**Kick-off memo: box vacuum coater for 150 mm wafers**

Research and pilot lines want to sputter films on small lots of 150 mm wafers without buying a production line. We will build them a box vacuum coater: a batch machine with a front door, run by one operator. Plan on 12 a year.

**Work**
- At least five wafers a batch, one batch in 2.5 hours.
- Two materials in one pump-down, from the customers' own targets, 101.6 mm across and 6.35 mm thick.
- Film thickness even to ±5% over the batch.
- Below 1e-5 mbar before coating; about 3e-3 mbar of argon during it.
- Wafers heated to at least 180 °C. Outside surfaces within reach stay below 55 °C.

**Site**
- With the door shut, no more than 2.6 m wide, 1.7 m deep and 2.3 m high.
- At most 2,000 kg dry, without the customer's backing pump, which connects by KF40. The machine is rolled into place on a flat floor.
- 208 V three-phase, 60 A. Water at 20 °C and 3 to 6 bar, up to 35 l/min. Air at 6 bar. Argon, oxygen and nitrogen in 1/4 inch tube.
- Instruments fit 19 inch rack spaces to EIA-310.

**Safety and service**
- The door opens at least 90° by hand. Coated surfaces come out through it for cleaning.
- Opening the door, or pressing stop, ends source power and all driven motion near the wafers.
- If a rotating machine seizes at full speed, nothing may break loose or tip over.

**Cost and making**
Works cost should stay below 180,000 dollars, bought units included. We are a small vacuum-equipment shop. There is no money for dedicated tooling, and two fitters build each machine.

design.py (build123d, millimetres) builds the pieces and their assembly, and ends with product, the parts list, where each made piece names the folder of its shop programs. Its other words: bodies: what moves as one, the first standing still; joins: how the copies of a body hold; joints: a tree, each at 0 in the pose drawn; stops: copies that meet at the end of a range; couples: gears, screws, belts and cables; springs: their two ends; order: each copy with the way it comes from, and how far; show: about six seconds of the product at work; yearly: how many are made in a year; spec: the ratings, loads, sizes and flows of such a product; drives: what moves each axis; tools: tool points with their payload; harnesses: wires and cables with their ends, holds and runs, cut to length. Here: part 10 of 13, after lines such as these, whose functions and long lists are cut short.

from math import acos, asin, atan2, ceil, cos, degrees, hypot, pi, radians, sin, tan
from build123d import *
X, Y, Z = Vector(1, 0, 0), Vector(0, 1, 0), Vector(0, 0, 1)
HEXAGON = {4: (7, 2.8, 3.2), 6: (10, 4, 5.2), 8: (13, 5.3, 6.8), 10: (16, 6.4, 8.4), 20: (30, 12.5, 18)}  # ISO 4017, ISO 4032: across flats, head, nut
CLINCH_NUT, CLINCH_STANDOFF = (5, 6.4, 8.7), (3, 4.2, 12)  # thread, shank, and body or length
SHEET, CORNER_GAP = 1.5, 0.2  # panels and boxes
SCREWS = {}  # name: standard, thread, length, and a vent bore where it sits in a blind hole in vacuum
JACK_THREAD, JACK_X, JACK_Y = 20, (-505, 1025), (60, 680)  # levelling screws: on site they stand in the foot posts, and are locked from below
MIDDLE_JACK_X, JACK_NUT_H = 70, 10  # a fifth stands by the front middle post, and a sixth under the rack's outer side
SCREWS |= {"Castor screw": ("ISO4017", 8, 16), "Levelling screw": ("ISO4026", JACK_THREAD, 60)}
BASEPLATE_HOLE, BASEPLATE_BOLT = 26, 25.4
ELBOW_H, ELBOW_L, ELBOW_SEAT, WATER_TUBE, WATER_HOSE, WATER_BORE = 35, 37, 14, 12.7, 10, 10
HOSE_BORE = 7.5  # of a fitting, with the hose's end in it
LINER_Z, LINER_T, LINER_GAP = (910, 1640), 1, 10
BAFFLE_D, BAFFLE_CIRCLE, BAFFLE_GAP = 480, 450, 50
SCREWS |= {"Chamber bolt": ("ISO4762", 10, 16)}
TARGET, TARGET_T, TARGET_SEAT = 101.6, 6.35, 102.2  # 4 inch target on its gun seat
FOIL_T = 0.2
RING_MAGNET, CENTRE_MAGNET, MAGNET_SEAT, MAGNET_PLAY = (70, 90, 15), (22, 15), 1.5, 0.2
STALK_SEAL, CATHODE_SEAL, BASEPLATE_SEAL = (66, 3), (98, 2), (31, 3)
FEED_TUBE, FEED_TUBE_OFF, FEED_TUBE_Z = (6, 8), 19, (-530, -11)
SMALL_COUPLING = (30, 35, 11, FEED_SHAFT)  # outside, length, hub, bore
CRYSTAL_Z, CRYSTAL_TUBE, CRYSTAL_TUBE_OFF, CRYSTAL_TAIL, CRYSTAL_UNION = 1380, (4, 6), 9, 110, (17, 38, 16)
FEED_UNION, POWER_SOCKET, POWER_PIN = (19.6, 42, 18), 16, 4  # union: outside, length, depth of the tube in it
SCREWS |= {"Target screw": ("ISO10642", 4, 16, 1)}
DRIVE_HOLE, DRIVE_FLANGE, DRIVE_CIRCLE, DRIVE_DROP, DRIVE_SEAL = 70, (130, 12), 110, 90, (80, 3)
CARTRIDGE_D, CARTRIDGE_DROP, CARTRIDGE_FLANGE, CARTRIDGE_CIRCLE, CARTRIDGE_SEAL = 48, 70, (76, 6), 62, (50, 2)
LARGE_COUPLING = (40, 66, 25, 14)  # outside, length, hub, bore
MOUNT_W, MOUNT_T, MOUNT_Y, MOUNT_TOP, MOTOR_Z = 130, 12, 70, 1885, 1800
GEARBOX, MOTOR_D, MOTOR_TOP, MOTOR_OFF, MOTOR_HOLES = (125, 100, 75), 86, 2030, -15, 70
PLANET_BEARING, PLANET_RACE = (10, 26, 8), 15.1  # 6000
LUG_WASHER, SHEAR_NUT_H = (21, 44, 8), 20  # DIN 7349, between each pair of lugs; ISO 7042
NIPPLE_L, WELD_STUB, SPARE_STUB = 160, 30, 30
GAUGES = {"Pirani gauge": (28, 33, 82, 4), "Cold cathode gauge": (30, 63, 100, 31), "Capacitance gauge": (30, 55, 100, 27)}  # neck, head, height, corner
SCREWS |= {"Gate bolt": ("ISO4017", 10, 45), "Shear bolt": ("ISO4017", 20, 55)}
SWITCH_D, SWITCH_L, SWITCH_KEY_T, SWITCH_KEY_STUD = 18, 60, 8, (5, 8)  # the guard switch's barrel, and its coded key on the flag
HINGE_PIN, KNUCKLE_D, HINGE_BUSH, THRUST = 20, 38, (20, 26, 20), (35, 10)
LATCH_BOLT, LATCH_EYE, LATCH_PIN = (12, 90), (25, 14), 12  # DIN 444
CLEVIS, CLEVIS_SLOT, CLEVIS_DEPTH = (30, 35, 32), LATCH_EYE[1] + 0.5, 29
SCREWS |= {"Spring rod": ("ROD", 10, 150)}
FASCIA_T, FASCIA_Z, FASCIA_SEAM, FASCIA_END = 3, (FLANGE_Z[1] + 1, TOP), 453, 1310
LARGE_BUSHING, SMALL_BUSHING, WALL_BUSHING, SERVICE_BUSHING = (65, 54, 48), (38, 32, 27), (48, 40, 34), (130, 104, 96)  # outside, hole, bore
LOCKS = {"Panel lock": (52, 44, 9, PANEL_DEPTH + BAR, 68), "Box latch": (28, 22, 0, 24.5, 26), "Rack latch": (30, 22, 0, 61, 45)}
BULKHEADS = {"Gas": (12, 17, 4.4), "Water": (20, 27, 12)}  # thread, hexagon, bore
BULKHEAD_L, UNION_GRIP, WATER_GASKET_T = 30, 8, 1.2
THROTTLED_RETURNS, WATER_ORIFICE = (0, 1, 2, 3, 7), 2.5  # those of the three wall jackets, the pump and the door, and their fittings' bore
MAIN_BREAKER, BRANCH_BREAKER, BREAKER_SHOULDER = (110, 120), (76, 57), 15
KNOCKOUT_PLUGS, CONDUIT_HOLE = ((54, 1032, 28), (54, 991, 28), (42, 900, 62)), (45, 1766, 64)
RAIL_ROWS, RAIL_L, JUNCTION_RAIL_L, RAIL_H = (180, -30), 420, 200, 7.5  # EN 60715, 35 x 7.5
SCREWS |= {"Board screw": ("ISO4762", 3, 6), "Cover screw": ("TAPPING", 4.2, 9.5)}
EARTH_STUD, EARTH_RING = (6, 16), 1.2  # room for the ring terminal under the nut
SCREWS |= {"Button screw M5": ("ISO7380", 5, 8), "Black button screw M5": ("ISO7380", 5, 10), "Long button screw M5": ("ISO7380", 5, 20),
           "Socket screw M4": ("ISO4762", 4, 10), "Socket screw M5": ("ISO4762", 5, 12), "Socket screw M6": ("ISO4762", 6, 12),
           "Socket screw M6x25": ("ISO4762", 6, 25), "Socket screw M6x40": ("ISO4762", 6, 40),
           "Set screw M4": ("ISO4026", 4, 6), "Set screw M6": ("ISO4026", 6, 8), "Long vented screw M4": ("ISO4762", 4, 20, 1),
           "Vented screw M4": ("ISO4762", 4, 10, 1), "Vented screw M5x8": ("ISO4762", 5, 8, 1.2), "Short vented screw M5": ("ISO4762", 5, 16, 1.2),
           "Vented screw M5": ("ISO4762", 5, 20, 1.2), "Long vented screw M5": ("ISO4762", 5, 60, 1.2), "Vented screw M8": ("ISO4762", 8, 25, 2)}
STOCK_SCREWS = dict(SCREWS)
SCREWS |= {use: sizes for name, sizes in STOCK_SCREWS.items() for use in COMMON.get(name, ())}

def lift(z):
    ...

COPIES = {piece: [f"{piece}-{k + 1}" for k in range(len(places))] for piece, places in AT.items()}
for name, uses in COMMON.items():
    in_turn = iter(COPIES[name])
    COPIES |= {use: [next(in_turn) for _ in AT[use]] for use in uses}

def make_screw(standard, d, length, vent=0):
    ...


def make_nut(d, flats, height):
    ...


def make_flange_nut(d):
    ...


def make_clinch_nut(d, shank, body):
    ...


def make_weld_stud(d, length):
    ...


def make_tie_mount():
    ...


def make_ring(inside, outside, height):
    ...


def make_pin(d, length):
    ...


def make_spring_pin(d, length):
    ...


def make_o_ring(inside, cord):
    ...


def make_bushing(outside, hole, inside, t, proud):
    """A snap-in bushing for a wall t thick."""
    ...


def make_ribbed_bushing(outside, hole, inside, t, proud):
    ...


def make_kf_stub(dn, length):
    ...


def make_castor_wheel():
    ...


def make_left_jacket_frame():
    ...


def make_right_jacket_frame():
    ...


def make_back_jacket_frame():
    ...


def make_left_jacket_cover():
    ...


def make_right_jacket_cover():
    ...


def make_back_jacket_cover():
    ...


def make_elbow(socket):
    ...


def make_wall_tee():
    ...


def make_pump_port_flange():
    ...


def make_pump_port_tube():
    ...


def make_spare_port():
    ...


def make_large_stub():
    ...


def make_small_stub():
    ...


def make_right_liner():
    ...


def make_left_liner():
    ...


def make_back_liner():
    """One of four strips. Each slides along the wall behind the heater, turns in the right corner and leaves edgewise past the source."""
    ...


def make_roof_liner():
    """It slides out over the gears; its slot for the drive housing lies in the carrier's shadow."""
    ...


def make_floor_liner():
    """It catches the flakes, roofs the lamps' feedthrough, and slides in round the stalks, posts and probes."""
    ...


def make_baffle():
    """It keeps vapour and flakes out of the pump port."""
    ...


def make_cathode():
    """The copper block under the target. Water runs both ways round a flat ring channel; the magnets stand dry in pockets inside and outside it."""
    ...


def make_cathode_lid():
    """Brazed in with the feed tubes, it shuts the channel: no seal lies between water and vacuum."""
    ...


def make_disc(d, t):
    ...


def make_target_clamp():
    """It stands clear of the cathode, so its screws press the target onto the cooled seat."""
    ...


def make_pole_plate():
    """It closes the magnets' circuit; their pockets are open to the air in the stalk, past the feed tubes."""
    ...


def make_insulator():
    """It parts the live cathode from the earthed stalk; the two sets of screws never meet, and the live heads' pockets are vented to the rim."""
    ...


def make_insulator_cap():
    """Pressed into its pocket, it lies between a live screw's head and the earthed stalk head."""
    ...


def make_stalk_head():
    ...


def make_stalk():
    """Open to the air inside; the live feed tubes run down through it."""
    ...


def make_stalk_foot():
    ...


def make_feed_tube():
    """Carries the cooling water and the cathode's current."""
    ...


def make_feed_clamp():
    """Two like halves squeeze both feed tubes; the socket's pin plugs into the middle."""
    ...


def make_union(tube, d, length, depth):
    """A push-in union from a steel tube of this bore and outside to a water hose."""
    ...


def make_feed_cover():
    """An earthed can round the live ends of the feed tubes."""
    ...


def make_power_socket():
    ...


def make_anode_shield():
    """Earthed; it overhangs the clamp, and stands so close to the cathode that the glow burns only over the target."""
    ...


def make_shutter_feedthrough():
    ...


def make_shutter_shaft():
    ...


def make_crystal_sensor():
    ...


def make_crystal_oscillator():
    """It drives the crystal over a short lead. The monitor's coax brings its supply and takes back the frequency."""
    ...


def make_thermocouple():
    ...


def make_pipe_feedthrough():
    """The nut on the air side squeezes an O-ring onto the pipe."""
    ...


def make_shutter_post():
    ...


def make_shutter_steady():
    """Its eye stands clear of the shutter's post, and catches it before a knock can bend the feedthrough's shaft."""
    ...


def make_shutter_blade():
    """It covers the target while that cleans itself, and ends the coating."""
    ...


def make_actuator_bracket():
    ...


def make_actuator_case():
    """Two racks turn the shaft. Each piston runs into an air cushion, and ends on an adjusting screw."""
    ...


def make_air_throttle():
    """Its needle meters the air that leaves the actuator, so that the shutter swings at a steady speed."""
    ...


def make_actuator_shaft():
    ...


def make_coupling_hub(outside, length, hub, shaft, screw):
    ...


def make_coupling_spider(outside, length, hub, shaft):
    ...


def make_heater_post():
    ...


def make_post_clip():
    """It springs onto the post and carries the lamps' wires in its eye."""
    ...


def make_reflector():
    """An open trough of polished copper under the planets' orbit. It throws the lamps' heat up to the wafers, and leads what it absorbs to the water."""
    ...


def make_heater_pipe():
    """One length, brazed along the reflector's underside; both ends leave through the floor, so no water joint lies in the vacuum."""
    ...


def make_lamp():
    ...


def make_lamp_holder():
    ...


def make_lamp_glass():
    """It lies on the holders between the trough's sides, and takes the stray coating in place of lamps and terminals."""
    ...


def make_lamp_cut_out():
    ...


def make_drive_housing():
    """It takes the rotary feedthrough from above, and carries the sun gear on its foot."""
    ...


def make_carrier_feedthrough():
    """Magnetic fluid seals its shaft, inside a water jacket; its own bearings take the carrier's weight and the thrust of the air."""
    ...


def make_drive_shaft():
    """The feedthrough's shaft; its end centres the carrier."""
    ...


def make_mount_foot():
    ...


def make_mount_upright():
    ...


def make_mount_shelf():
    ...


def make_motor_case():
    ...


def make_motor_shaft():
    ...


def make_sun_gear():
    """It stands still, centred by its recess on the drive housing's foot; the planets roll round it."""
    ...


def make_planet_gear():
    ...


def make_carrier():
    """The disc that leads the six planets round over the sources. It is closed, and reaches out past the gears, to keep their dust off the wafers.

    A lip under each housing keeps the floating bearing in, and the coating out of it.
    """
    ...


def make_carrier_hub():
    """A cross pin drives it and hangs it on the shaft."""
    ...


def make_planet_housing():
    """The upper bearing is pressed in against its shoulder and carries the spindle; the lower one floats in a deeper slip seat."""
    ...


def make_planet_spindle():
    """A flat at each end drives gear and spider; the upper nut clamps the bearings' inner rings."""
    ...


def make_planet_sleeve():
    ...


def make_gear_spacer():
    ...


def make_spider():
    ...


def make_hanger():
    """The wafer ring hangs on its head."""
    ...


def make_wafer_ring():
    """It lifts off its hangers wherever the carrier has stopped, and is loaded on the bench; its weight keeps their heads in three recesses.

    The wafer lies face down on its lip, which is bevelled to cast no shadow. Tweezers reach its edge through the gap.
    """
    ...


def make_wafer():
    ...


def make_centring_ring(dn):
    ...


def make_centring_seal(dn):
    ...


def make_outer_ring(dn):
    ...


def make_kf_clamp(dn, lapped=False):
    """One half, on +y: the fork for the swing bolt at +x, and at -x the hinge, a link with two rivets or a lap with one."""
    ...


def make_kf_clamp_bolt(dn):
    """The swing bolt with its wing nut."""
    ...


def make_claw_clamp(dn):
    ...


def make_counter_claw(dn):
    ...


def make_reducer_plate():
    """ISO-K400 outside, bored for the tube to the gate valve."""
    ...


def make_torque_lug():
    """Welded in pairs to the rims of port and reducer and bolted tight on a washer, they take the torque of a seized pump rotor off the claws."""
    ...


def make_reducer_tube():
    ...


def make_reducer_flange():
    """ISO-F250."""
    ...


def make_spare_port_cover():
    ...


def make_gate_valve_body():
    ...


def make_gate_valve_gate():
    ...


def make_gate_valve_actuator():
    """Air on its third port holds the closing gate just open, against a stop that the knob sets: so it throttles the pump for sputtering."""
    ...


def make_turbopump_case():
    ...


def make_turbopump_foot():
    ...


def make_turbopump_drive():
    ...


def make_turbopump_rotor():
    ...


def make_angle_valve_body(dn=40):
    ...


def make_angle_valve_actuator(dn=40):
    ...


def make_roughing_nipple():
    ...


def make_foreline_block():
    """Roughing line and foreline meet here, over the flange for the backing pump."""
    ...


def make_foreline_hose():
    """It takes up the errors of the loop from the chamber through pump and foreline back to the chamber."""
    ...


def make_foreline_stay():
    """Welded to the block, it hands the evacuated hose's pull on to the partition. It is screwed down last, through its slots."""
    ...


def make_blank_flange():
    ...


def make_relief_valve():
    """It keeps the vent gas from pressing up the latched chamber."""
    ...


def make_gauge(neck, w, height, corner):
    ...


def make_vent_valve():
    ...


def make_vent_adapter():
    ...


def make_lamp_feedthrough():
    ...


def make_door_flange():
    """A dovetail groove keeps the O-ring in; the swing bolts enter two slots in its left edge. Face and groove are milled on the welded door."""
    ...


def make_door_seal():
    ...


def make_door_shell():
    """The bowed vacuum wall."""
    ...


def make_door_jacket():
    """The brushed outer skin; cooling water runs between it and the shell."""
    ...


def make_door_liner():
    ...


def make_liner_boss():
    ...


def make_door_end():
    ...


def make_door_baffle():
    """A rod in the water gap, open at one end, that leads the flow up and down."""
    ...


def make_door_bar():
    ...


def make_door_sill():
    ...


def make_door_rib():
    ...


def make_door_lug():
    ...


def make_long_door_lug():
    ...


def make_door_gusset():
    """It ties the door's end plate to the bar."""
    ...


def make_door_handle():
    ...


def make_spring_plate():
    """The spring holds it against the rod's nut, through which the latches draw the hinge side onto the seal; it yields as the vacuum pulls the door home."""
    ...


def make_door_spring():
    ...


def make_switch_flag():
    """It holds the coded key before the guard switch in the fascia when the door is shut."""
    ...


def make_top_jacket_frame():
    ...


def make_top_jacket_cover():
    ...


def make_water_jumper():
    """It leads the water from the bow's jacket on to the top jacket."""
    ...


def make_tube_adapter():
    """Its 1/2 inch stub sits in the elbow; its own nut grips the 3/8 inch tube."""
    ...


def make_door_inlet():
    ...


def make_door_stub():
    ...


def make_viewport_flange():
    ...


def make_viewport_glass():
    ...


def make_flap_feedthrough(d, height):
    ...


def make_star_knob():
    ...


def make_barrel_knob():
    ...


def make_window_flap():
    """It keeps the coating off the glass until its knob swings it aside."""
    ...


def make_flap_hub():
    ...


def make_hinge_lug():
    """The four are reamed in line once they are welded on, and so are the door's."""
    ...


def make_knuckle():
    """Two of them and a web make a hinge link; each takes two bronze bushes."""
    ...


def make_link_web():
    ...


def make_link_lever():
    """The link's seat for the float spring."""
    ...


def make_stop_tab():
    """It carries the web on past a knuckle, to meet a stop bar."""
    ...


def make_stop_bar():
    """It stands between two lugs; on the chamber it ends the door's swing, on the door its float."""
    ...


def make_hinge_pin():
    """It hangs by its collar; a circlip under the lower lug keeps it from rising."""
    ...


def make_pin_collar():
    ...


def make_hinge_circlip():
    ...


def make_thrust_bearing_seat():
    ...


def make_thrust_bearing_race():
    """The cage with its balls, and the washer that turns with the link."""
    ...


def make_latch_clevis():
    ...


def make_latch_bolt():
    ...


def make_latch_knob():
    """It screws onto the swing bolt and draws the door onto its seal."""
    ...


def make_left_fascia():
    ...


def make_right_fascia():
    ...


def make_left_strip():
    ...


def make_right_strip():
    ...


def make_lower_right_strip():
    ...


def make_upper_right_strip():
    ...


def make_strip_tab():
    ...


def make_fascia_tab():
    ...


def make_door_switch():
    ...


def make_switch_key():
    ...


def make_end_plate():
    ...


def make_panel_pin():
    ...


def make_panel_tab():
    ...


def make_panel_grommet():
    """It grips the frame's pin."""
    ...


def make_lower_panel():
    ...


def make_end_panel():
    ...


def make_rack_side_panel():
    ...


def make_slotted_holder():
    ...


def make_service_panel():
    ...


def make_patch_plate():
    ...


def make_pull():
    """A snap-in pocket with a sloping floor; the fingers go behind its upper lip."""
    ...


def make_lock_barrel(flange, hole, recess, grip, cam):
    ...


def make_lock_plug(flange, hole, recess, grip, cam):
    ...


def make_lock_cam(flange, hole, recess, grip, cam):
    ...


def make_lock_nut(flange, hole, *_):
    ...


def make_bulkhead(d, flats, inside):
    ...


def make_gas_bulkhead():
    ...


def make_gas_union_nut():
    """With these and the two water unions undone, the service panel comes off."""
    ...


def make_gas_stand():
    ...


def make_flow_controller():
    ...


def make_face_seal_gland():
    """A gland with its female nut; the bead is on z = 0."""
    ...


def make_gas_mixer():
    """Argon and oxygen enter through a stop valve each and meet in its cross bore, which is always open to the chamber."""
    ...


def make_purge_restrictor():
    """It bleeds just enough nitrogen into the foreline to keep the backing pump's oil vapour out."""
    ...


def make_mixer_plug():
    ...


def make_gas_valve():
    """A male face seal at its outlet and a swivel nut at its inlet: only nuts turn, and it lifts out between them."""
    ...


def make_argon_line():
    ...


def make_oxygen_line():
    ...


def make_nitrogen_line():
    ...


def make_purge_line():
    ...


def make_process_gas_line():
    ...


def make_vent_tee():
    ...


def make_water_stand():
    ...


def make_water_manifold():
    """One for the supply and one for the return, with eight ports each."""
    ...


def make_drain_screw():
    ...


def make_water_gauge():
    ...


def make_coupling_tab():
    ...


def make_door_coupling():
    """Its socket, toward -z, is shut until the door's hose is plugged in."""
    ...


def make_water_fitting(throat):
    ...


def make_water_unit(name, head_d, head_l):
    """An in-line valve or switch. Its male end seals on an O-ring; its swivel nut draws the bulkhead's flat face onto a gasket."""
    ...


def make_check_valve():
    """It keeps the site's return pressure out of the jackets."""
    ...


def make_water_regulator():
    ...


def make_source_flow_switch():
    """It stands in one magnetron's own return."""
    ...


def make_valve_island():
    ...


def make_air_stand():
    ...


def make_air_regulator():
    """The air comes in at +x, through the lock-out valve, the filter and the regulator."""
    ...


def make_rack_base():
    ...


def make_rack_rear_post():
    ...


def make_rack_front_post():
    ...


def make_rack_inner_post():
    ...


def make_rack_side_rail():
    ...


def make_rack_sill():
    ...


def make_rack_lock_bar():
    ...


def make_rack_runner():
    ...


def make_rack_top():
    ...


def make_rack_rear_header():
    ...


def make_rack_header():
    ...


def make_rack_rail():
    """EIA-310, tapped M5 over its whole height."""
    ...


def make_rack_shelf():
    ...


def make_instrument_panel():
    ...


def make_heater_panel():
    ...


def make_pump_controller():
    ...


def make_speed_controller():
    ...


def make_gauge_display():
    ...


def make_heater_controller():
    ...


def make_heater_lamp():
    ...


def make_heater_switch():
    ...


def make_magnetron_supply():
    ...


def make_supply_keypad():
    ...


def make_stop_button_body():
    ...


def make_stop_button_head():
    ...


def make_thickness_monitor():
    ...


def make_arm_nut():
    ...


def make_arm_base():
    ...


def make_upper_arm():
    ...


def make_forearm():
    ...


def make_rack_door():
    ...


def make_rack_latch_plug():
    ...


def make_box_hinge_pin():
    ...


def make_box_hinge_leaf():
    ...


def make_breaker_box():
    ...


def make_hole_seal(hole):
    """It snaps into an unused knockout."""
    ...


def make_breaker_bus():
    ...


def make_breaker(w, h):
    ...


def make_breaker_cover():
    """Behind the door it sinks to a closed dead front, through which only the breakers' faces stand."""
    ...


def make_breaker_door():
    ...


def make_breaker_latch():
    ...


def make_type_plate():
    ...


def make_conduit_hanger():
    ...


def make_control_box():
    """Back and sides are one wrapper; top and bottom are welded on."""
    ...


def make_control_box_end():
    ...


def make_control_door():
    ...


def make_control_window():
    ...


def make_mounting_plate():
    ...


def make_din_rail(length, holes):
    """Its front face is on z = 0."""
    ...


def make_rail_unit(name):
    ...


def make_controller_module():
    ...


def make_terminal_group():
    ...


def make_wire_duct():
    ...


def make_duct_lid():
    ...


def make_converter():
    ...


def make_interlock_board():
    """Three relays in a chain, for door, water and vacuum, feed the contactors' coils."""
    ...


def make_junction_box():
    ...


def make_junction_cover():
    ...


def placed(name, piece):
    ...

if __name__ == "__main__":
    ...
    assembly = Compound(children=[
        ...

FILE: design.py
        *placed("Left jacket frame", make_left_jacket_frame()),  # Left jacket frame
        *placed("Right jacket frame", make_right_jacket_frame()),  # Right jacket frame
        *placed("Back jacket frame", make_back_jacket_frame()),  # Back jacket frame
        *placed("Wall elbow", make_elbow(HOSE_BORE)),  # Wall elbow
        *placed("Wall tee", make_wall_tee()),  # Wall tee
        *placed("Left jacket cover", make_left_jacket_cover()),  # Left jacket cover
        *placed("Right jacket cover", make_right_jacket_cover()),  # Right jacket cover
        *placed("Back jacket cover", make_back_jacket_cover()),  # Back jacket cover
        *placed("Pump port flange", make_pump_port_flange()),  # Pump port flange
        *placed("Pump port tube", make_pump_port_tube()),  # Pump port tube
        *placed("Spare port", make_spare_port()),  # Spare port
        *placed("Large stub", make_large_stub()),  # Large stub
        *placed("Small stub", make_small_stub()),  # Small stub
        *placed("Left liner", make_left_liner()),  # Left liner
        *placed("Right liner", make_right_liner()),  # Right liner
        *placed("Back liner", make_back_liner()),  # Back liner
        *placed("Roof liner", make_roof_liner()),  # Roof liner
        *placed("Short spacer", make_ring(5.3, 10, LINER_GAP)),  # Short spacer
        *placed("Vented screw M5", make_screw(*SCREWS["Vented screw M5"])),  # Vented screw M5
        *placed("Floor liner", make_floor_liner()),  # Floor liner
        *placed("Baffle", make_baffle()),  # Baffle
        *placed("Long spacer", make_ring(5.3, 10, BAFFLE_GAP)),  # Long spacer
        *placed("Long vented screw M5", make_screw(*SCREWS["Long vented screw M5"])),  # Long vented screw M5
        *placed("Cathode", make_cathode()),  # Cathode
        *placed("Cathode lid", make_cathode_lid()),  # Cathode lid
        *placed("Target foil", make_disc(TARGET, FOIL_T)),  # Target foil
        *placed("Target", make_disc(TARGET, TARGET_T)),  # Target
        *placed("Target clamp", make_target_clamp()),  # Target clamp
        *placed("Pole plate", make_pole_plate()),  # Pole plate
        *placed("Insulator", make_insulator()),  # Insulator
        *placed("Insulator cap", make_insulator_cap()),  # Insulator cap
        *placed("Stalk head", make_stalk_head()),  # Stalk head
        *placed("Anode shield", make_anode_shield()),  # Anode shield
        *placed("Ring magnet", make_ring(*RING_MAGNET)),  # Ring magnet
        *placed("Centre magnet", make_pin(*CENTRE_MAGNET)),  # Centre magnet
        *placed("Cathode seal", make_o_ring(*CATHODE_SEAL)),  # Cathode seal
        *placed("Stalk foot", make_stalk_foot()),  # Stalk foot
        *placed("Stalk", make_stalk()),  # Stalk
        *placed("Magnetron seal", make_o_ring(*STALK_SEAL)),  # Magnetron seal
        *placed("Feed tube", make_feed_tube()),  # Feed tube
        *placed("Vented screw M8", make_screw(*SCREWS["Vented screw M8"])),  # Vented screw M8
        *placed("Short vented screw M5", make_screw(*SCREWS["Short vented screw M5"])),  # Short vented screw M5
        *placed("Long vented screw M4", make_screw(*SCREWS["Long vented screw M4"])),  # Long vented screw M4
        *placed("Target screw", make_screw(*SCREWS["Target screw"])),  # Target screw
        *placed("Feed clamp", make_feed_clamp()),  # Feed clamp
        *placed("Water union", make_union(FEED_TUBE, *FEED_UNION)),  # Water union
        *placed("Crystal union", make_union(CRYSTAL_TUBE, *CRYSTAL_UNION)),  # Crystal union
        *placed("Feed cover", make_feed_cover()),  # Feed cover
        *placed("Socket screw M5", make_screw(*SCREWS["Socket screw M5"])),  # Socket screw M5
        *placed("Power socket", make_power_socket()),  # Power socket
        *placed("Shutter feedthrough", make_shutter_feedthrough()),  # Shutter feedthrough
        *placed("Shutter shaft", make_shutter_shaft()),  # Shutter shaft
        *placed("Crystal sensor", make_crystal_sensor()),  # Crystal sensor
        *placed("Crystal oscillator", make_crystal_oscillator()),  # Crystal oscillator
        *placed("Thermocouple", make_thermocouple()),  # Thermocouple
        *placed("Baseplate seal", make_o_ring(*BASEPLATE_SEAL)),  # Baseplate seal
        *placed("Baseplate nut", make_nut(BASEPLATE_BOLT, 36, 10)),  # Baseplate nut
        *placed("Shutter post", make_shutter_post()),  # Shutter post
        *placed("Shutter steady", make_shutter_steady()),  # Shutter steady
        *placed("Set screw M6", make_screw(*SCREWS["Set screw M6"])),  # Set screw M6
        *placed("Shutter blade", make_shutter_blade()),  # Shutter blade
        *placed("Vented screw M4", make_screw(*SCREWS["Vented screw M4"])),  # Vented screw M4
        *placed("Actuator bracket", make_actuator_bracket()),  # Actuator bracket
        *placed("Actuator case", make_actuator_case()),  # Actuator case
        *placed("Actuator shaft", make_actuator_shaft()),  # Actuator shaft
        *placed("Air throttle", make_air_throttle()),  # Air throttle
        *placed("Socket screw M4", make_screw(*SCREWS["Socket screw M4"])),  # Socket screw M4
        *placed("Small coupling spider", make_coupling_spider(*SMALL_COUPLING)),  # Small coupling spider
        *placed("Small coupling hub", make_coupling_hub(*SMALL_COUPLING, 4)),  # Small coupling hub
        *placed("Set screw M4", make_screw(*SCREWS["Set screw M4"])),  # Set screw M4
        *placed("Heater post", make_heater_post()),  # Heater post
        *placed("Post clip", make_post_clip()),  # Post clip
        *placed("Reflector", make_reflector()),  # Reflector
        *placed("Heater pipe", make_heater_pipe()),  # Heater pipe
        *placed("Pipe feedthrough", make_pipe_feedthrough()),  # Pipe feedthrough
        *placed("Vented screw M5x8", make_screw(*SCREWS["Vented screw M5x8"])),  # Vented screw M5x8
        *placed("Lamp", make_lamp()),  # Lamp
        *placed("Lamp holder", make_lamp_holder()),  # Lamp holder
        *placed("Lamp glass", make_lamp_glass()),  # Lamp glass
        *placed("Lamp cut-out", make_lamp_cut_out()),  # Lamp cut-out
        *placed("Drive housing", make_drive_housing()),  # Drive housing
        *placed("Carrier feedthrough", make_carrier_feedthrough()),  # Carrier feedthrough
        *placed("Cartridge seal", make_o_ring(*CARTRIDGE_SEAL)),  # Cartridge seal
        *placed("Drive shaft", make_drive_shaft()),  # Drive shaft
        *placed("Drive seal", make_o_ring(*DRIVE_SEAL)),  # Drive seal
        *placed("Mount foot", make_mount_foot()),  # Mount foot
        *placed("Mount upright", make_mount_upright()),  # Mount upright
        *placed("Mount shelf", make_mount_shelf()),  # Mount shelf
        *placed("Motor case", make_motor_case()),  # Motor case
        *placed("Motor shaft", make_motor_shaft()),  # Motor shaft
        *placed("Socket screw M6x25", make_screw(*SCREWS["Socket screw M6x25"])),  # Socket screw M6x25
        *placed("Motor stay", make_ring(6.4, 14, MOUNT_Y - GEARBOX[1] / 2)),  # Motor stay
        *placed("Socket screw M6x40", make_screw(*SCREWS["Socket screw M6x40"])),  # Socket screw M6x40
        *placed("Large coupling spider", make_coupling_spider(*LARGE_COUPLING)),  # Large coupling spider
        *placed("Large coupling hub", make_coupling_hub(*LARGE_COUPLING, 6)),  # Large coupling hub
        *placed("Sun gear", make_sun_gear()),  # Sun gear
        *placed("Carrier", make_carrier()),  # Carrier
        *placed("Carrier hub", make_carrier_hub()),  # Carrier hub
        *placed("Hub pin", make_spring_pin(8, 45)),  # Hub pin
        *placed("Planet housing", make_planet_housing()),  # Planet housing
        *placed("Planet bearing inner", make_ring(PLANET_BEARING[0], PLANET_RACE, PLANET_BEARING[2])),  # Planet bearing inner
        *placed("Planet bearing outer", make_ring(PLANET_RACE + 0.1, *PLANET_BEARING[1:])),  # Planet bearing outer
        *placed("Planet sleeve", make_planet_sleeve()),  # Planet sleeve
        *placed("Gear spacer", make_gear_spacer()),  # Gear spacer
        *placed("Planet spindle", make_planet_spindle()),  # Planet spindle
        *placed("Planet gear", make_planet_gear()),  # Planet gear
        *placed("Spindle nut", make_flange_nut(8)),  # Spindle nut
        *placed("Spider", make_spider()),  # Spider
        *placed("Hanger", make_hanger()),  # Hanger
        *placed("Wafer ring", make_wafer_ring()),  # Wafer ring
        *placed("Wafer", make_wafer()),  # Wafer
        *placed("Reducer plate", make_reducer_plate()),  # Reducer plate
        *placed("Reducer tube", make_reducer_tube()),  # Reducer tube
        *placed("Torque lug", make_torque_lug()),  # Torque lug
        *placed("Lug washer", make_ring(*LUG_WASHER)),  # Lug washer
        *placed("Shear nut", make_nut(20, HEXAGON[20][0], SHEAR_NUT_H)),  # Shear nut
        *placed("Outer ring 250", make_outer_ring(250)),  # Outer ring 250
        *placed("Outer ring 400", make_outer_ring(400)),  # Outer ring 400
        *placed("Reducer flange", make_reducer_flange()),  # Reducer flange
        *placed("Gate valve body", make_gate_valve_body()),  # Gate valve body
        *placed("Gate valve gate", make_gate_valve_gate()),  # Gate valve gate
        *placed("Gate valve actuator", make_gate_valve_actuator()),  # Gate valve actuator
        *placed("Turbopump case", make_turbopump_case()),  # Turbopump case
        *placed("Turbopump foot", make_turbopump_foot()),  # Turbopump foot
        *placed("Turbopump drive", make_turbopump_drive()),  # Turbopump drive
        *placed("Turbopump rotor", make_turbopump_rotor()),  # Turbopump rotor
        *placed("Gate bolt", make_screw(*SCREWS["Gate bolt"])),  # Gate bolt
        *placed("Shear bolt", make_screw(*SCREWS["Shear bolt"])),  # Shear bolt
        *placed("Centring ring 400", make_centring_ring(400)),  # Centring ring 400
        *placed("Centring seal 400", make_centring_seal(400)),  # Centring seal 400
        *placed("Spare port cover", make_spare_port_cover()),  # Spare port cover
        *placed("Centring ring 250", make_centring_ring(250)),  # Centring ring 250
        *placed("Centring seal 250", make_centring_seal(250)),  # Centring seal 250
        *placed("Claw clamp 250", make_claw_clamp(250)),  # Claw clamp 250
        *placed("Counter claw 250", make_counter_claw(250)),  # Counter claw 250
        *placed("Claw clamp 400", make_claw_clamp(400)),  # Claw clamp 400
        *placed("Counter claw 400", make_counter_claw(400)),  # Counter claw 400
        *placed("Roughing nipple", make_roughing_nipple()),  # Roughing nipple
        *placed("Angle valve body", make_angle_valve_body()),  # Angle valve body
        *placed("Angle valve actuator", make_angle_valve_actuator()),  # Angle valve actuator
        *placed("Foreline block", make_foreline_block()),  # Foreline block
        *placed("Weld flange", make_kf_stub(40, WELD_STUB)),  # Weld flange
        *placed("Foreline hose", make_foreline_hose()),  # Foreline hose
        *placed("Foreline stay", make_foreline_stay()),  # Foreline stay
        *placed("Blank flange", make_blank_flange()),  # Blank flange
        *placed("Relief valve", make_relief_valve()),  # Relief valve
        *placed("Pirani gauge", make_gauge(*GAUGES["Pirani gauge"])),  # Pirani gauge
        *placed("Cold cathode gauge", make_gauge(*GAUGES["Cold cathode gauge"])),  # Cold cathode gauge
        *placed("Capacitance gauge", make_gauge(*GAUGES["Capacitance gauge"])),  # Capacitance gauge
        *placed("Vent valve", make_vent_valve()),  # Vent valve
        *placed("Vent adapter", make_vent_adapter()),  # Vent adapter
        *placed("Lamp feedthrough", make_lamp_feedthrough()),  # Lamp feedthrough
        *placed("Door flange", make_door_flange()),  # Door flange
        *placed("Door seal", make_door_seal()),  # Door seal
        *placed("Door shell", make_door_shell()),  # Door shell
        *placed("Door jacket", make_door_jacket()),  # Door jacket
        *placed("Door end", make_door_end()),  # Door end
        *placed("Door baffle", make_door_baffle()),  # Door baffle
        *placed("Door bar", make_door_bar()),  # Door bar
        *placed("Door sill", make_door_sill()),  # Door sill
        *placed("Door rib", make_door_rib()),  # Door rib
        *placed("Door lug", make_door_lug()),  # Door lug
        *placed("Long door lug", make_long_door_lug()),  # Long door lug
        *placed("Door gusset", make_door_gusset()),  # Door gusset
        *placed("Door liner", make_door_liner()),  # Door liner
        *placed("Liner boss", make_liner_boss()),  # Liner boss
        *placed("Door handle", make_door_handle()),  # Door handle
        *placed("Spring plate", make_spring_plate()),  # Spring plate
        *placed("Switch flag", make_switch_flag()),  # Switch flag
        *placed("Top jacket frame", make_top_jacket_frame()),  # Top jacket frame
        *placed("Top jacket cover", make_top_jacket_cover()),  # Top jacket cover
        *placed("Door elbow", make_elbow(WATER_TUBE)),  # Door elbow
        *placed("Water jumper", make_water_jumper()),  # Water jumper
        *placed("Tube adapter", make_tube_adapter()),  # Tube adapter
        *placed("Door inlet", make_door_inlet()),  # Door inlet
        *placed("Door stub", make_door_stub()),  # Door stub
        *placed("Viewport flange", make_viewport_flange()),  # Viewport flange
        *placed("Viewport glass", make_viewport_glass()),  # Viewport glass
        *placed("Star feedthrough", make_flap_feedthrough(30, 20)),  # Star feedthrough
        *placed("Star knob", make_star_knob()),  # Star knob
        *placed("Barrel feedthrough", make_flap_feedthrough(50, 14)),  # Barrel feedthrough
        *placed("Barrel knob", make_barrel_knob()),  # Barrel knob
        *placed("Window flap", make_window_flap()),  # Window flap
        *placed("Flap hub", make_flap_hub()),  # Flap hub
        *placed("Centring ring 25", make_centring_ring(25)),  # Centring ring 25
        *placed("Centring seal 25", make_centring_seal(25)),  # Centring seal 25
        *placed("KF clamp bolt 25", make_kf_clamp_bolt(25)),  # KF clamp bolt 25
        *placed("Centring ring 40", make_centring_ring(40)),  # Centring ring 40
        *placed("Centring seal 40", make_centring_seal(40)),  # Centring seal 40
        *placed("KF clamp bolt 40", make_kf_clamp_bolt(40)),  # KF clamp bolt 40
        *placed("Centring ring 50", make_centring_ring(50)),  # Centring ring 50
        *placed("Centring seal 50", make_centring_seal(50)),  # Centring seal 50
        *placed("KF clamp bolt 50", make_kf_clamp_bolt(50)),  # KF clamp bolt 50
        *placed("KF clamp 25", make_kf_clamp(25)),  # KF clamp 25
        *placed("KF clamp 40", make_kf_clamp(40)),  # KF clamp 40
        *placed("KF clamp 50", make_kf_clamp(50)),  # KF clamp 50
        *placed("Lapped clamp 50", make_kf_clamp(50, lapped=True)),  # Lapped clamp 50
        *placed("Hinge lug", make_hinge_lug()),  # Hinge lug
        *placed("Knuckle", make_knuckle()),  # Knuckle
        *placed("Hinge bush", make_ring(*HINGE_BUSH)),  # Hinge bush
        *placed("Link web", make_link_web()),  # Link web
        *placed("Link lever", make_link_lever()),  # Link lever
        *placed("Stop tab", make_stop_tab()),  # Stop tab
        *placed("Stop bar", make_stop_bar()),  # Stop bar
        *placed("Thrust bearing seat", make_thrust_bearing_seat()),  # Thrust bearing seat
        *placed("Thrust bearing race", make_thrust_bearing_race()),  # Thrust bearing race
        *placed("Hinge pin", make_hinge_pin()),  # Hinge pin
        *placed("Pin collar", make_pin_collar()),  # Pin collar
        *placed("Hinge circlip", make_hinge_circlip()),  # Hinge circlip
        *placed("Door spring", make_door_spring()),  # Door spring
        *placed("Spring rod", make_screw(*SCREWS["Spring rod"])),  # Spring rod
        *placed("Spring nut", make_flange_nut(10)),  # Spring nut
        *placed("Latch clevis", make_latch_clevis()),  # Latch clevis
        *placed("Latch bolt", make_latch_bolt()),  # Latch bolt
        *placed("Latch pin", make_spring_pin(LATCH_PIN, CLEVIS[2])),  # Latch pin
        *placed("Latch knob", make_latch_knob()),  # Latch knob
        *placed("Left fascia", make_left_fascia()),  # Left fascia
        *placed("Right fascia", make_right_fascia()),  # Right fascia
        *placed("Left strip", make_left_strip()),  # Left strip
        *placed("Right strip", make_right_strip()),  # Right strip
        *placed("Lower right strip", make_lower_right_strip()),  # Lower right strip
        *placed("Upper right strip", make_upper_right_strip()),  # Upper right strip
        *placed("Strip tab", make_strip_tab()),  # Strip tab
        *placed("Fascia tab", make_fascia_tab()),  # Fascia tab
        *placed("Black button screw M5", make_screw(*SCREWS["Black button screw M5"])),  # Black button screw M5
        *placed("Large bushing", make_ribbed_bushing(*LARGE_BUSHING, FASCIA_T, 14)),  # Large bushing
        *placed("Small bushing", make_ribbed_bushing(*SMALL_BUSHING, FASCIA_T, 10)),  # Small bushing
        *placed("Door switch", make_door_switch()),  # Door switch
        *placed("Switch key", make_switch_key()),  # Switch key
        *placed("Switch nut", make_nut(SWITCH_D, 24, 4)),  # Switch nut
        *placed("End plate", make_end_plate()),  # End plate
        *placed("Lower panel", make_lower_panel()),  # Lower panel
        *placed("End panel", make_end_panel()),  # End panel
        *placed("Rack side panel", make_rack_side_panel()),  # Rack side panel
        *placed("Service panel", make_service_panel()),  # Service panel
        *placed("Patch plate", make_patch_plate()),  # Patch plate
        *placed("Service bushing", make_bushing(*SERVICE_BUSHING, SHEET, 10)),  # Service bushing
        *placed("Panel lock barrel", make_lock_barrel(*LOCKS["Panel lock"])),  # Panel lock barrel
        *placed("Pull", make_pull()),  # Pull
        *placed("Panel pin", make_panel_pin()),  # Panel pin
        *placed("Panel tab", make_panel_tab()),  # Panel tab
        *placed("Panel grommet", make_panel_grommet()),  # Panel grommet
        *placed("Slotted holder", make_slotted_holder()),  # Slotted holder
        *placed("Gas bulkhead", make_gas_bulkhead()),  # Gas bulkhead
        *placed("Gas union nut", make_gas_union_nut()),  # Gas union nut
        *placed("Water bulkhead", make_bulkhead(*BULKHEADS["Water"])),  # Water bulkhead
        *placed("Gas bulkhead nut", make_nut(*BULKHEADS["Gas"][:2], 6)),  # Gas bulkhead nut
        *placed("Large bulkhead nut", make_nut(*BULKHEADS["Water"][:2], 6)),  # Large bulkhead nut
        *placed("Gas stand", make_gas_stand()),  # Gas stand
        *placed("Flow controller", make_flow_controller()),  # Flow controller
        *placed("Face seal gland", make_face_seal_gland()),  # Face seal gland
        *placed("Gas mixer", make_gas_mixer()),  # Gas mixer
        *placed("Mixer plug", make_mixer_plug()),  # Mixer plug
        *placed("Gas valve", make_gas_valve()),  # Gas valve
        *placed("Purge restrictor", make_purge_restrictor()),  # Purge restrictor
        *placed("Argon line", make_argon_line()),  # Argon line
        *placed("Oxygen line", make_oxygen_line()),  # Oxygen line
        *placed("Nitrogen line", make_nitrogen_line()),  # Nitrogen line
        *placed("Vent tee", make_vent_tee()),  # Vent tee
        *placed("Purge line", make_purge_line()),  # Purge line
        *placed("Process gas line", make_process_gas_line()),  # Process gas line
        *placed("Water stand", make_water_stand()),  # Water stand
        *placed("Socket screw M6", make_screw(*SCREWS["Socket screw M6"])),  # Socket screw M6
        *placed("Water manifold", make_water_manifold()),  # Water manifold
        *placed("Water fitting", make_water_fitting(HOSE_BORE)),  # Water fitting
        *placed("Orifice fitting", make_water_fitting(WATER_ORIFICE)),  # Orifice fitting
        *placed("Water gauge", make_water_gauge()),  # Water gauge
        *placed("Drain screw", make_drain_screw()),  # Drain screw
        *placed("Coupling tab", make_coupling_tab()),  # Coupling tab
        *placed("Door coupling", make_door_coupling()),  # Door coupling
        *placed("Water valve", make_water_unit("Water valve", 34, 70)),  # Water valve
        *placed("Flow switch", make_water_unit("Flow switch", 24, 55)),  # Flow switch
        *placed("Source flow switch", make_source_flow_switch()),  # Source flow switch
        *placed("Water regulator", make_water_regulator()),  # Water regulator
        *placed("Check valve", make_check_valve()),  # Check valve
        *placed("Water gasket", make_ring(13, 18.5, WATER_GASKET_T)),  # Water gasket
        *placed("Valve island", make_valve_island()),  # Valve island
        *placed("Air stand", make_air_stand()),  # Air stand
        *placed("Air regulator", make_air_regulator()),  # Air regulator
        *placed("Rack base", make_rack_base()),  # Rack base
        *placed("Rack front post", make_rack_front_post()),  # Rack front post
        *placed("Rack rear post", make_rack_rear_post()),  # Rack rear post
        *placed("Rack inner post", make_rack_inner_post()),  # Rack inner post
        *placed("Rack side rail", make_rack_side_rail()),  # Rack side rail
        *placed("Rack sill", make_rack_sill()),  # Rack sill
        *placed("Rack lock bar", make_rack_lock_bar()),  # Rack lock bar
        *placed("Rack top", make_rack_top()),  # Rack top
        *placed("Rack header", make_rack_header()),  # Rack header

        *placed("Rack rear header", make_rack_rear_header()),  # Rack rear header
        *placed("Rack rail", make_rack_rail()),  # Rack rail
        *placed("Rack shelf", make_rack_shelf()),  # Rack shelf
        *placed("Rack runner", make_rack_runner()),  # Rack runner
        *placed("Castor wheel", make_castor_wheel()),  # Castor wheel
        *placed("Castor screw", make_screw(*SCREWS["Castor screw"])),  # Castor screw
        *placed("Levelling screw", make_screw(*SCREWS["Levelling screw"])),  # Levelling screw
        *placed("Levelling nut", make_nut(JACK_THREAD, HEXAGON[JACK_THREAD][0], JACK_NUT_H)),  # Levelling nut
        *placed("Instrument panel", make_instrument_panel()),  # Instrument panel
        *placed("Heater panel", make_heater_panel()),  # Heater panel
        *placed("Magnetron supply", make_magnetron_supply()),  # Magnetron supply
        *placed("Supply keypad", make_supply_keypad()),  # Supply keypad
        *placed("Pump controller", make_pump_controller()),  # Pump controller
        *placed("Speed controller", make_speed_controller()),  # Speed controller
        *placed("Gauge display", make_gauge_display()),  # Gauge display
        *placed("Heater controller", make_heater_controller()),  # Heater controller
        *placed("Heater lamp", make_heater_lamp()),  # Heater lamp
        *placed("Heater switch", make_heater_switch()),  # Heater switch
        *placed("Stop button body", make_stop_button_body()),  # Stop button body
        *placed("Stop button head", make_stop_button_head()),  # Stop button head
        *placed("Stop button nut", make_nut(22, 27, 6)),  # Stop button nut
        *placed("Thickness monitor", make_thickness_monitor()),  # Thickness monitor
        *placed("Arm base", make_arm_base()),  # Arm base
        *placed("Upper arm", make_upper_arm()),  # Upper arm
        *placed("Forearm", make_forearm()),  # Forearm
        *placed("Arm nut", make_arm_nut()),  # Arm nut
        *placed("Long button screw M5", make_screw(*SCREWS["Long button screw M5"])),  # Long button screw M5
        *placed("Rack door", make_rack_door()),  # Rack door
        *placed("Rack latch barrel", make_lock_barrel(*LOCKS["Rack latch"])),  # Rack latch barrel
        *placed("Box hinge pin", make_box_hinge_pin()),  # Box hinge pin
        *placed("Breaker box", make_breaker_box()),  # Breaker box
        *placed("Breaker bus", make_breaker_bus()),  # Breaker bus
        *placed("Breaker cover", make_breaker_cover()),  # Breaker cover
        *placed("Breaker door", make_breaker_door()),  # Breaker door
        *placed("Breaker latch", make_breaker_latch()),  # Breaker latch
        *placed("Type plate", make_type_plate()),  # Type plate
        *placed("Small hole seal", make_hole_seal(KNOCKOUT_PLUGS[0][2])),  # Small hole seal
        *placed("Large hole seal", make_hole_seal(KNOCKOUT_PLUGS[2][2])),  # Large hole seal
        *placed("Main breaker", make_breaker(*MAIN_BREAKER)),  # Main breaker
        *placed("Branch breaker", make_breaker(*BRANCH_BREAKER)),  # Branch breaker
        *placed("Conduit hanger", make_conduit_hanger()),  # Conduit hanger
        *placed("Control box", make_control_box()),  # Control box
        *placed("Control box end", make_control_box_end()),  # Control box end
        *placed("Control door", make_control_door()),  # Control door
        *placed("Control window", make_control_window()),  # Control window
        *placed("Box latch barrel", make_lock_barrel(*LOCKS["Box latch"])),  # Box latch barrel
        *placed("Box hinge leaf", make_box_hinge_leaf()),  # Box hinge leaf
        *placed("Panel lock plug", make_lock_plug(*LOCKS["Panel lock"])),  # Panel lock plug
        *placed("Panel lock cam", make_lock_cam(*LOCKS["Panel lock"])),  # Panel lock cam
        *placed("Panel lock nut", make_lock_nut(*LOCKS["Panel lock"])),  # Panel lock nut
        *placed("Box latch plug", make_lock_plug(*LOCKS["Box latch"])),  # Box latch plug
        *placed("Box latch cam", make_lock_cam(*LOCKS["Box latch"])),  # Box latch cam
        *placed("Latch nut", make_lock_nut(*LOCKS["Box latch"])),  # Latch nut
        *placed("Rack latch plug", make_rack_latch_plug()),  # Rack latch plug
        *placed("Rack latch cam", make_lock_cam(*LOCKS["Rack latch"])),  # Rack latch cam
        *placed("Mounting plate", make_mounting_plate()),  # Mounting plate
        *placed("Clinch nut", make_clinch_nut(*CLINCH_NUT)),  # Clinch nut
        *placed("Control rail", make_din_rail(RAIL_L, 190)),  # Control rail
        *placed("Wire duct", make_wire_duct()),  # Wire duct
        *placed("Duct lid", make_duct_lid()),  # Duct lid
        *placed("Converter", make_converter()),  # Converter
        *placed("Controller", make_rail_unit("Controller")),  # Controller
        *placed("Controller module", make_controller_module()),  # Controller module
        *placed("Control supply", make_rail_unit("Control supply")),  # Control supply
        *placed("Safety relay", make_rail_unit("Safety relay")),  # Safety relay
        *placed("Terminal group", make_terminal_group()),  # Terminal group
        *placed("Interlock board", make_interlock_board()),  # Interlock board
        *placed("Board screw", make_screw(*SCREWS["Board screw"])),  # Board screw
        *placed("Board standoff", make_ring(*CLINCH_STANDOFF)),  # Board standoff
        *placed("Junction box", make_junction_box()),  # Junction box
        *placed("Junction cover", make_junction_cover()),  # Junction cover
        *placed("Junction rail", make_din_rail(JUNCTION_RAIL_L, 92)),  # Junction rail
        *placed("Contactor", make_rail_unit("Contactor")),  # Contactor
        *placed("Lamp relay", make_rail_unit("Lamp relay")),  # Lamp relay
        *placed("Earth terminal", make_rail_unit("Earth terminal")),  # Earth terminal
        *placed("Wall bushing", make_bushing(*WALL_BUSHING, SHEET + FASCIA_T, 3)),  # Wall bushing
        *placed("Cover screw", make_screw(*SCREWS["Cover screw"])),  # Cover screw
        *placed("Earth stud", make_weld_stud(*EARTH_STUD)),  # Earth stud
        *placed("Earth nut", make_nut(6, *HEXAGON[6][::2])),  # Earth nut
        *placed("Tie mount", make_tie_mount()),  # Tie mount
    ])


# ======== Product ========

DARK, BEIGE, GREY = "#32343b paint", "#c2b4a2 paint", "#b6b9b1 paint"
STEEL, PANEL_STEEL, STAINLESS, ALUMINIUM = "mild steel S235", "steel DC01", "stainless steel 304L", "aluminium 6061-T6"
PIECES = {name: {"bought": f"{standard} {'' if standard == 'TAPPING' else 'M'}{d}x{length}", "finish": "stainless", "material": "stainless steel 304"}
          for name, (standard, d, length, *_) in STOCK_SCREWS.items()}
BODIES, JOINS, JOINTS, STOPS, COUPLES, SPRINGS, DRIVES, ORDER = {"frame": []}, [], [], [], [], [], [], []
# Valve poppets, keys, dials and breaker handles move within their bought units, and aren't among the joints
# Outside the vacuum, the screws of motor, actuators, couplings, collars and castors go in with threadlocker, which isn't among the joins


def made(material, finish, *names):
    PIECES.update({name: {"folder": name.lower().replace(" ", "_"), "material": material, "finish": finish} for name in names})


def bought(sold_as, material, *parts):
    """Each part of a bought unit: name, finish, grams, and its threads."""
    for name, finish, grams, *threads in parts:
        PIECES[name] = {"bought": sold_as, "material": material, "finish": finish, "grams": grams, **({"threads": threads} if threads else {})}


def thread(male, d, pitch, z0, z1, place=Pos()):
    return {"male": male, "d": d, "pitch": pitch, "from": point(place * lift(z0)), "to": point(place * lift(z1))}


def point(place):
    return [round(v, 4) for v in place.position]


def way(place, own=Z):
    return [round(v, 6) for v in (place * Pos(own)).position - place.position]


def every(*pieces):
    return [copy for piece in pieces for copy in COPIES[piece]]
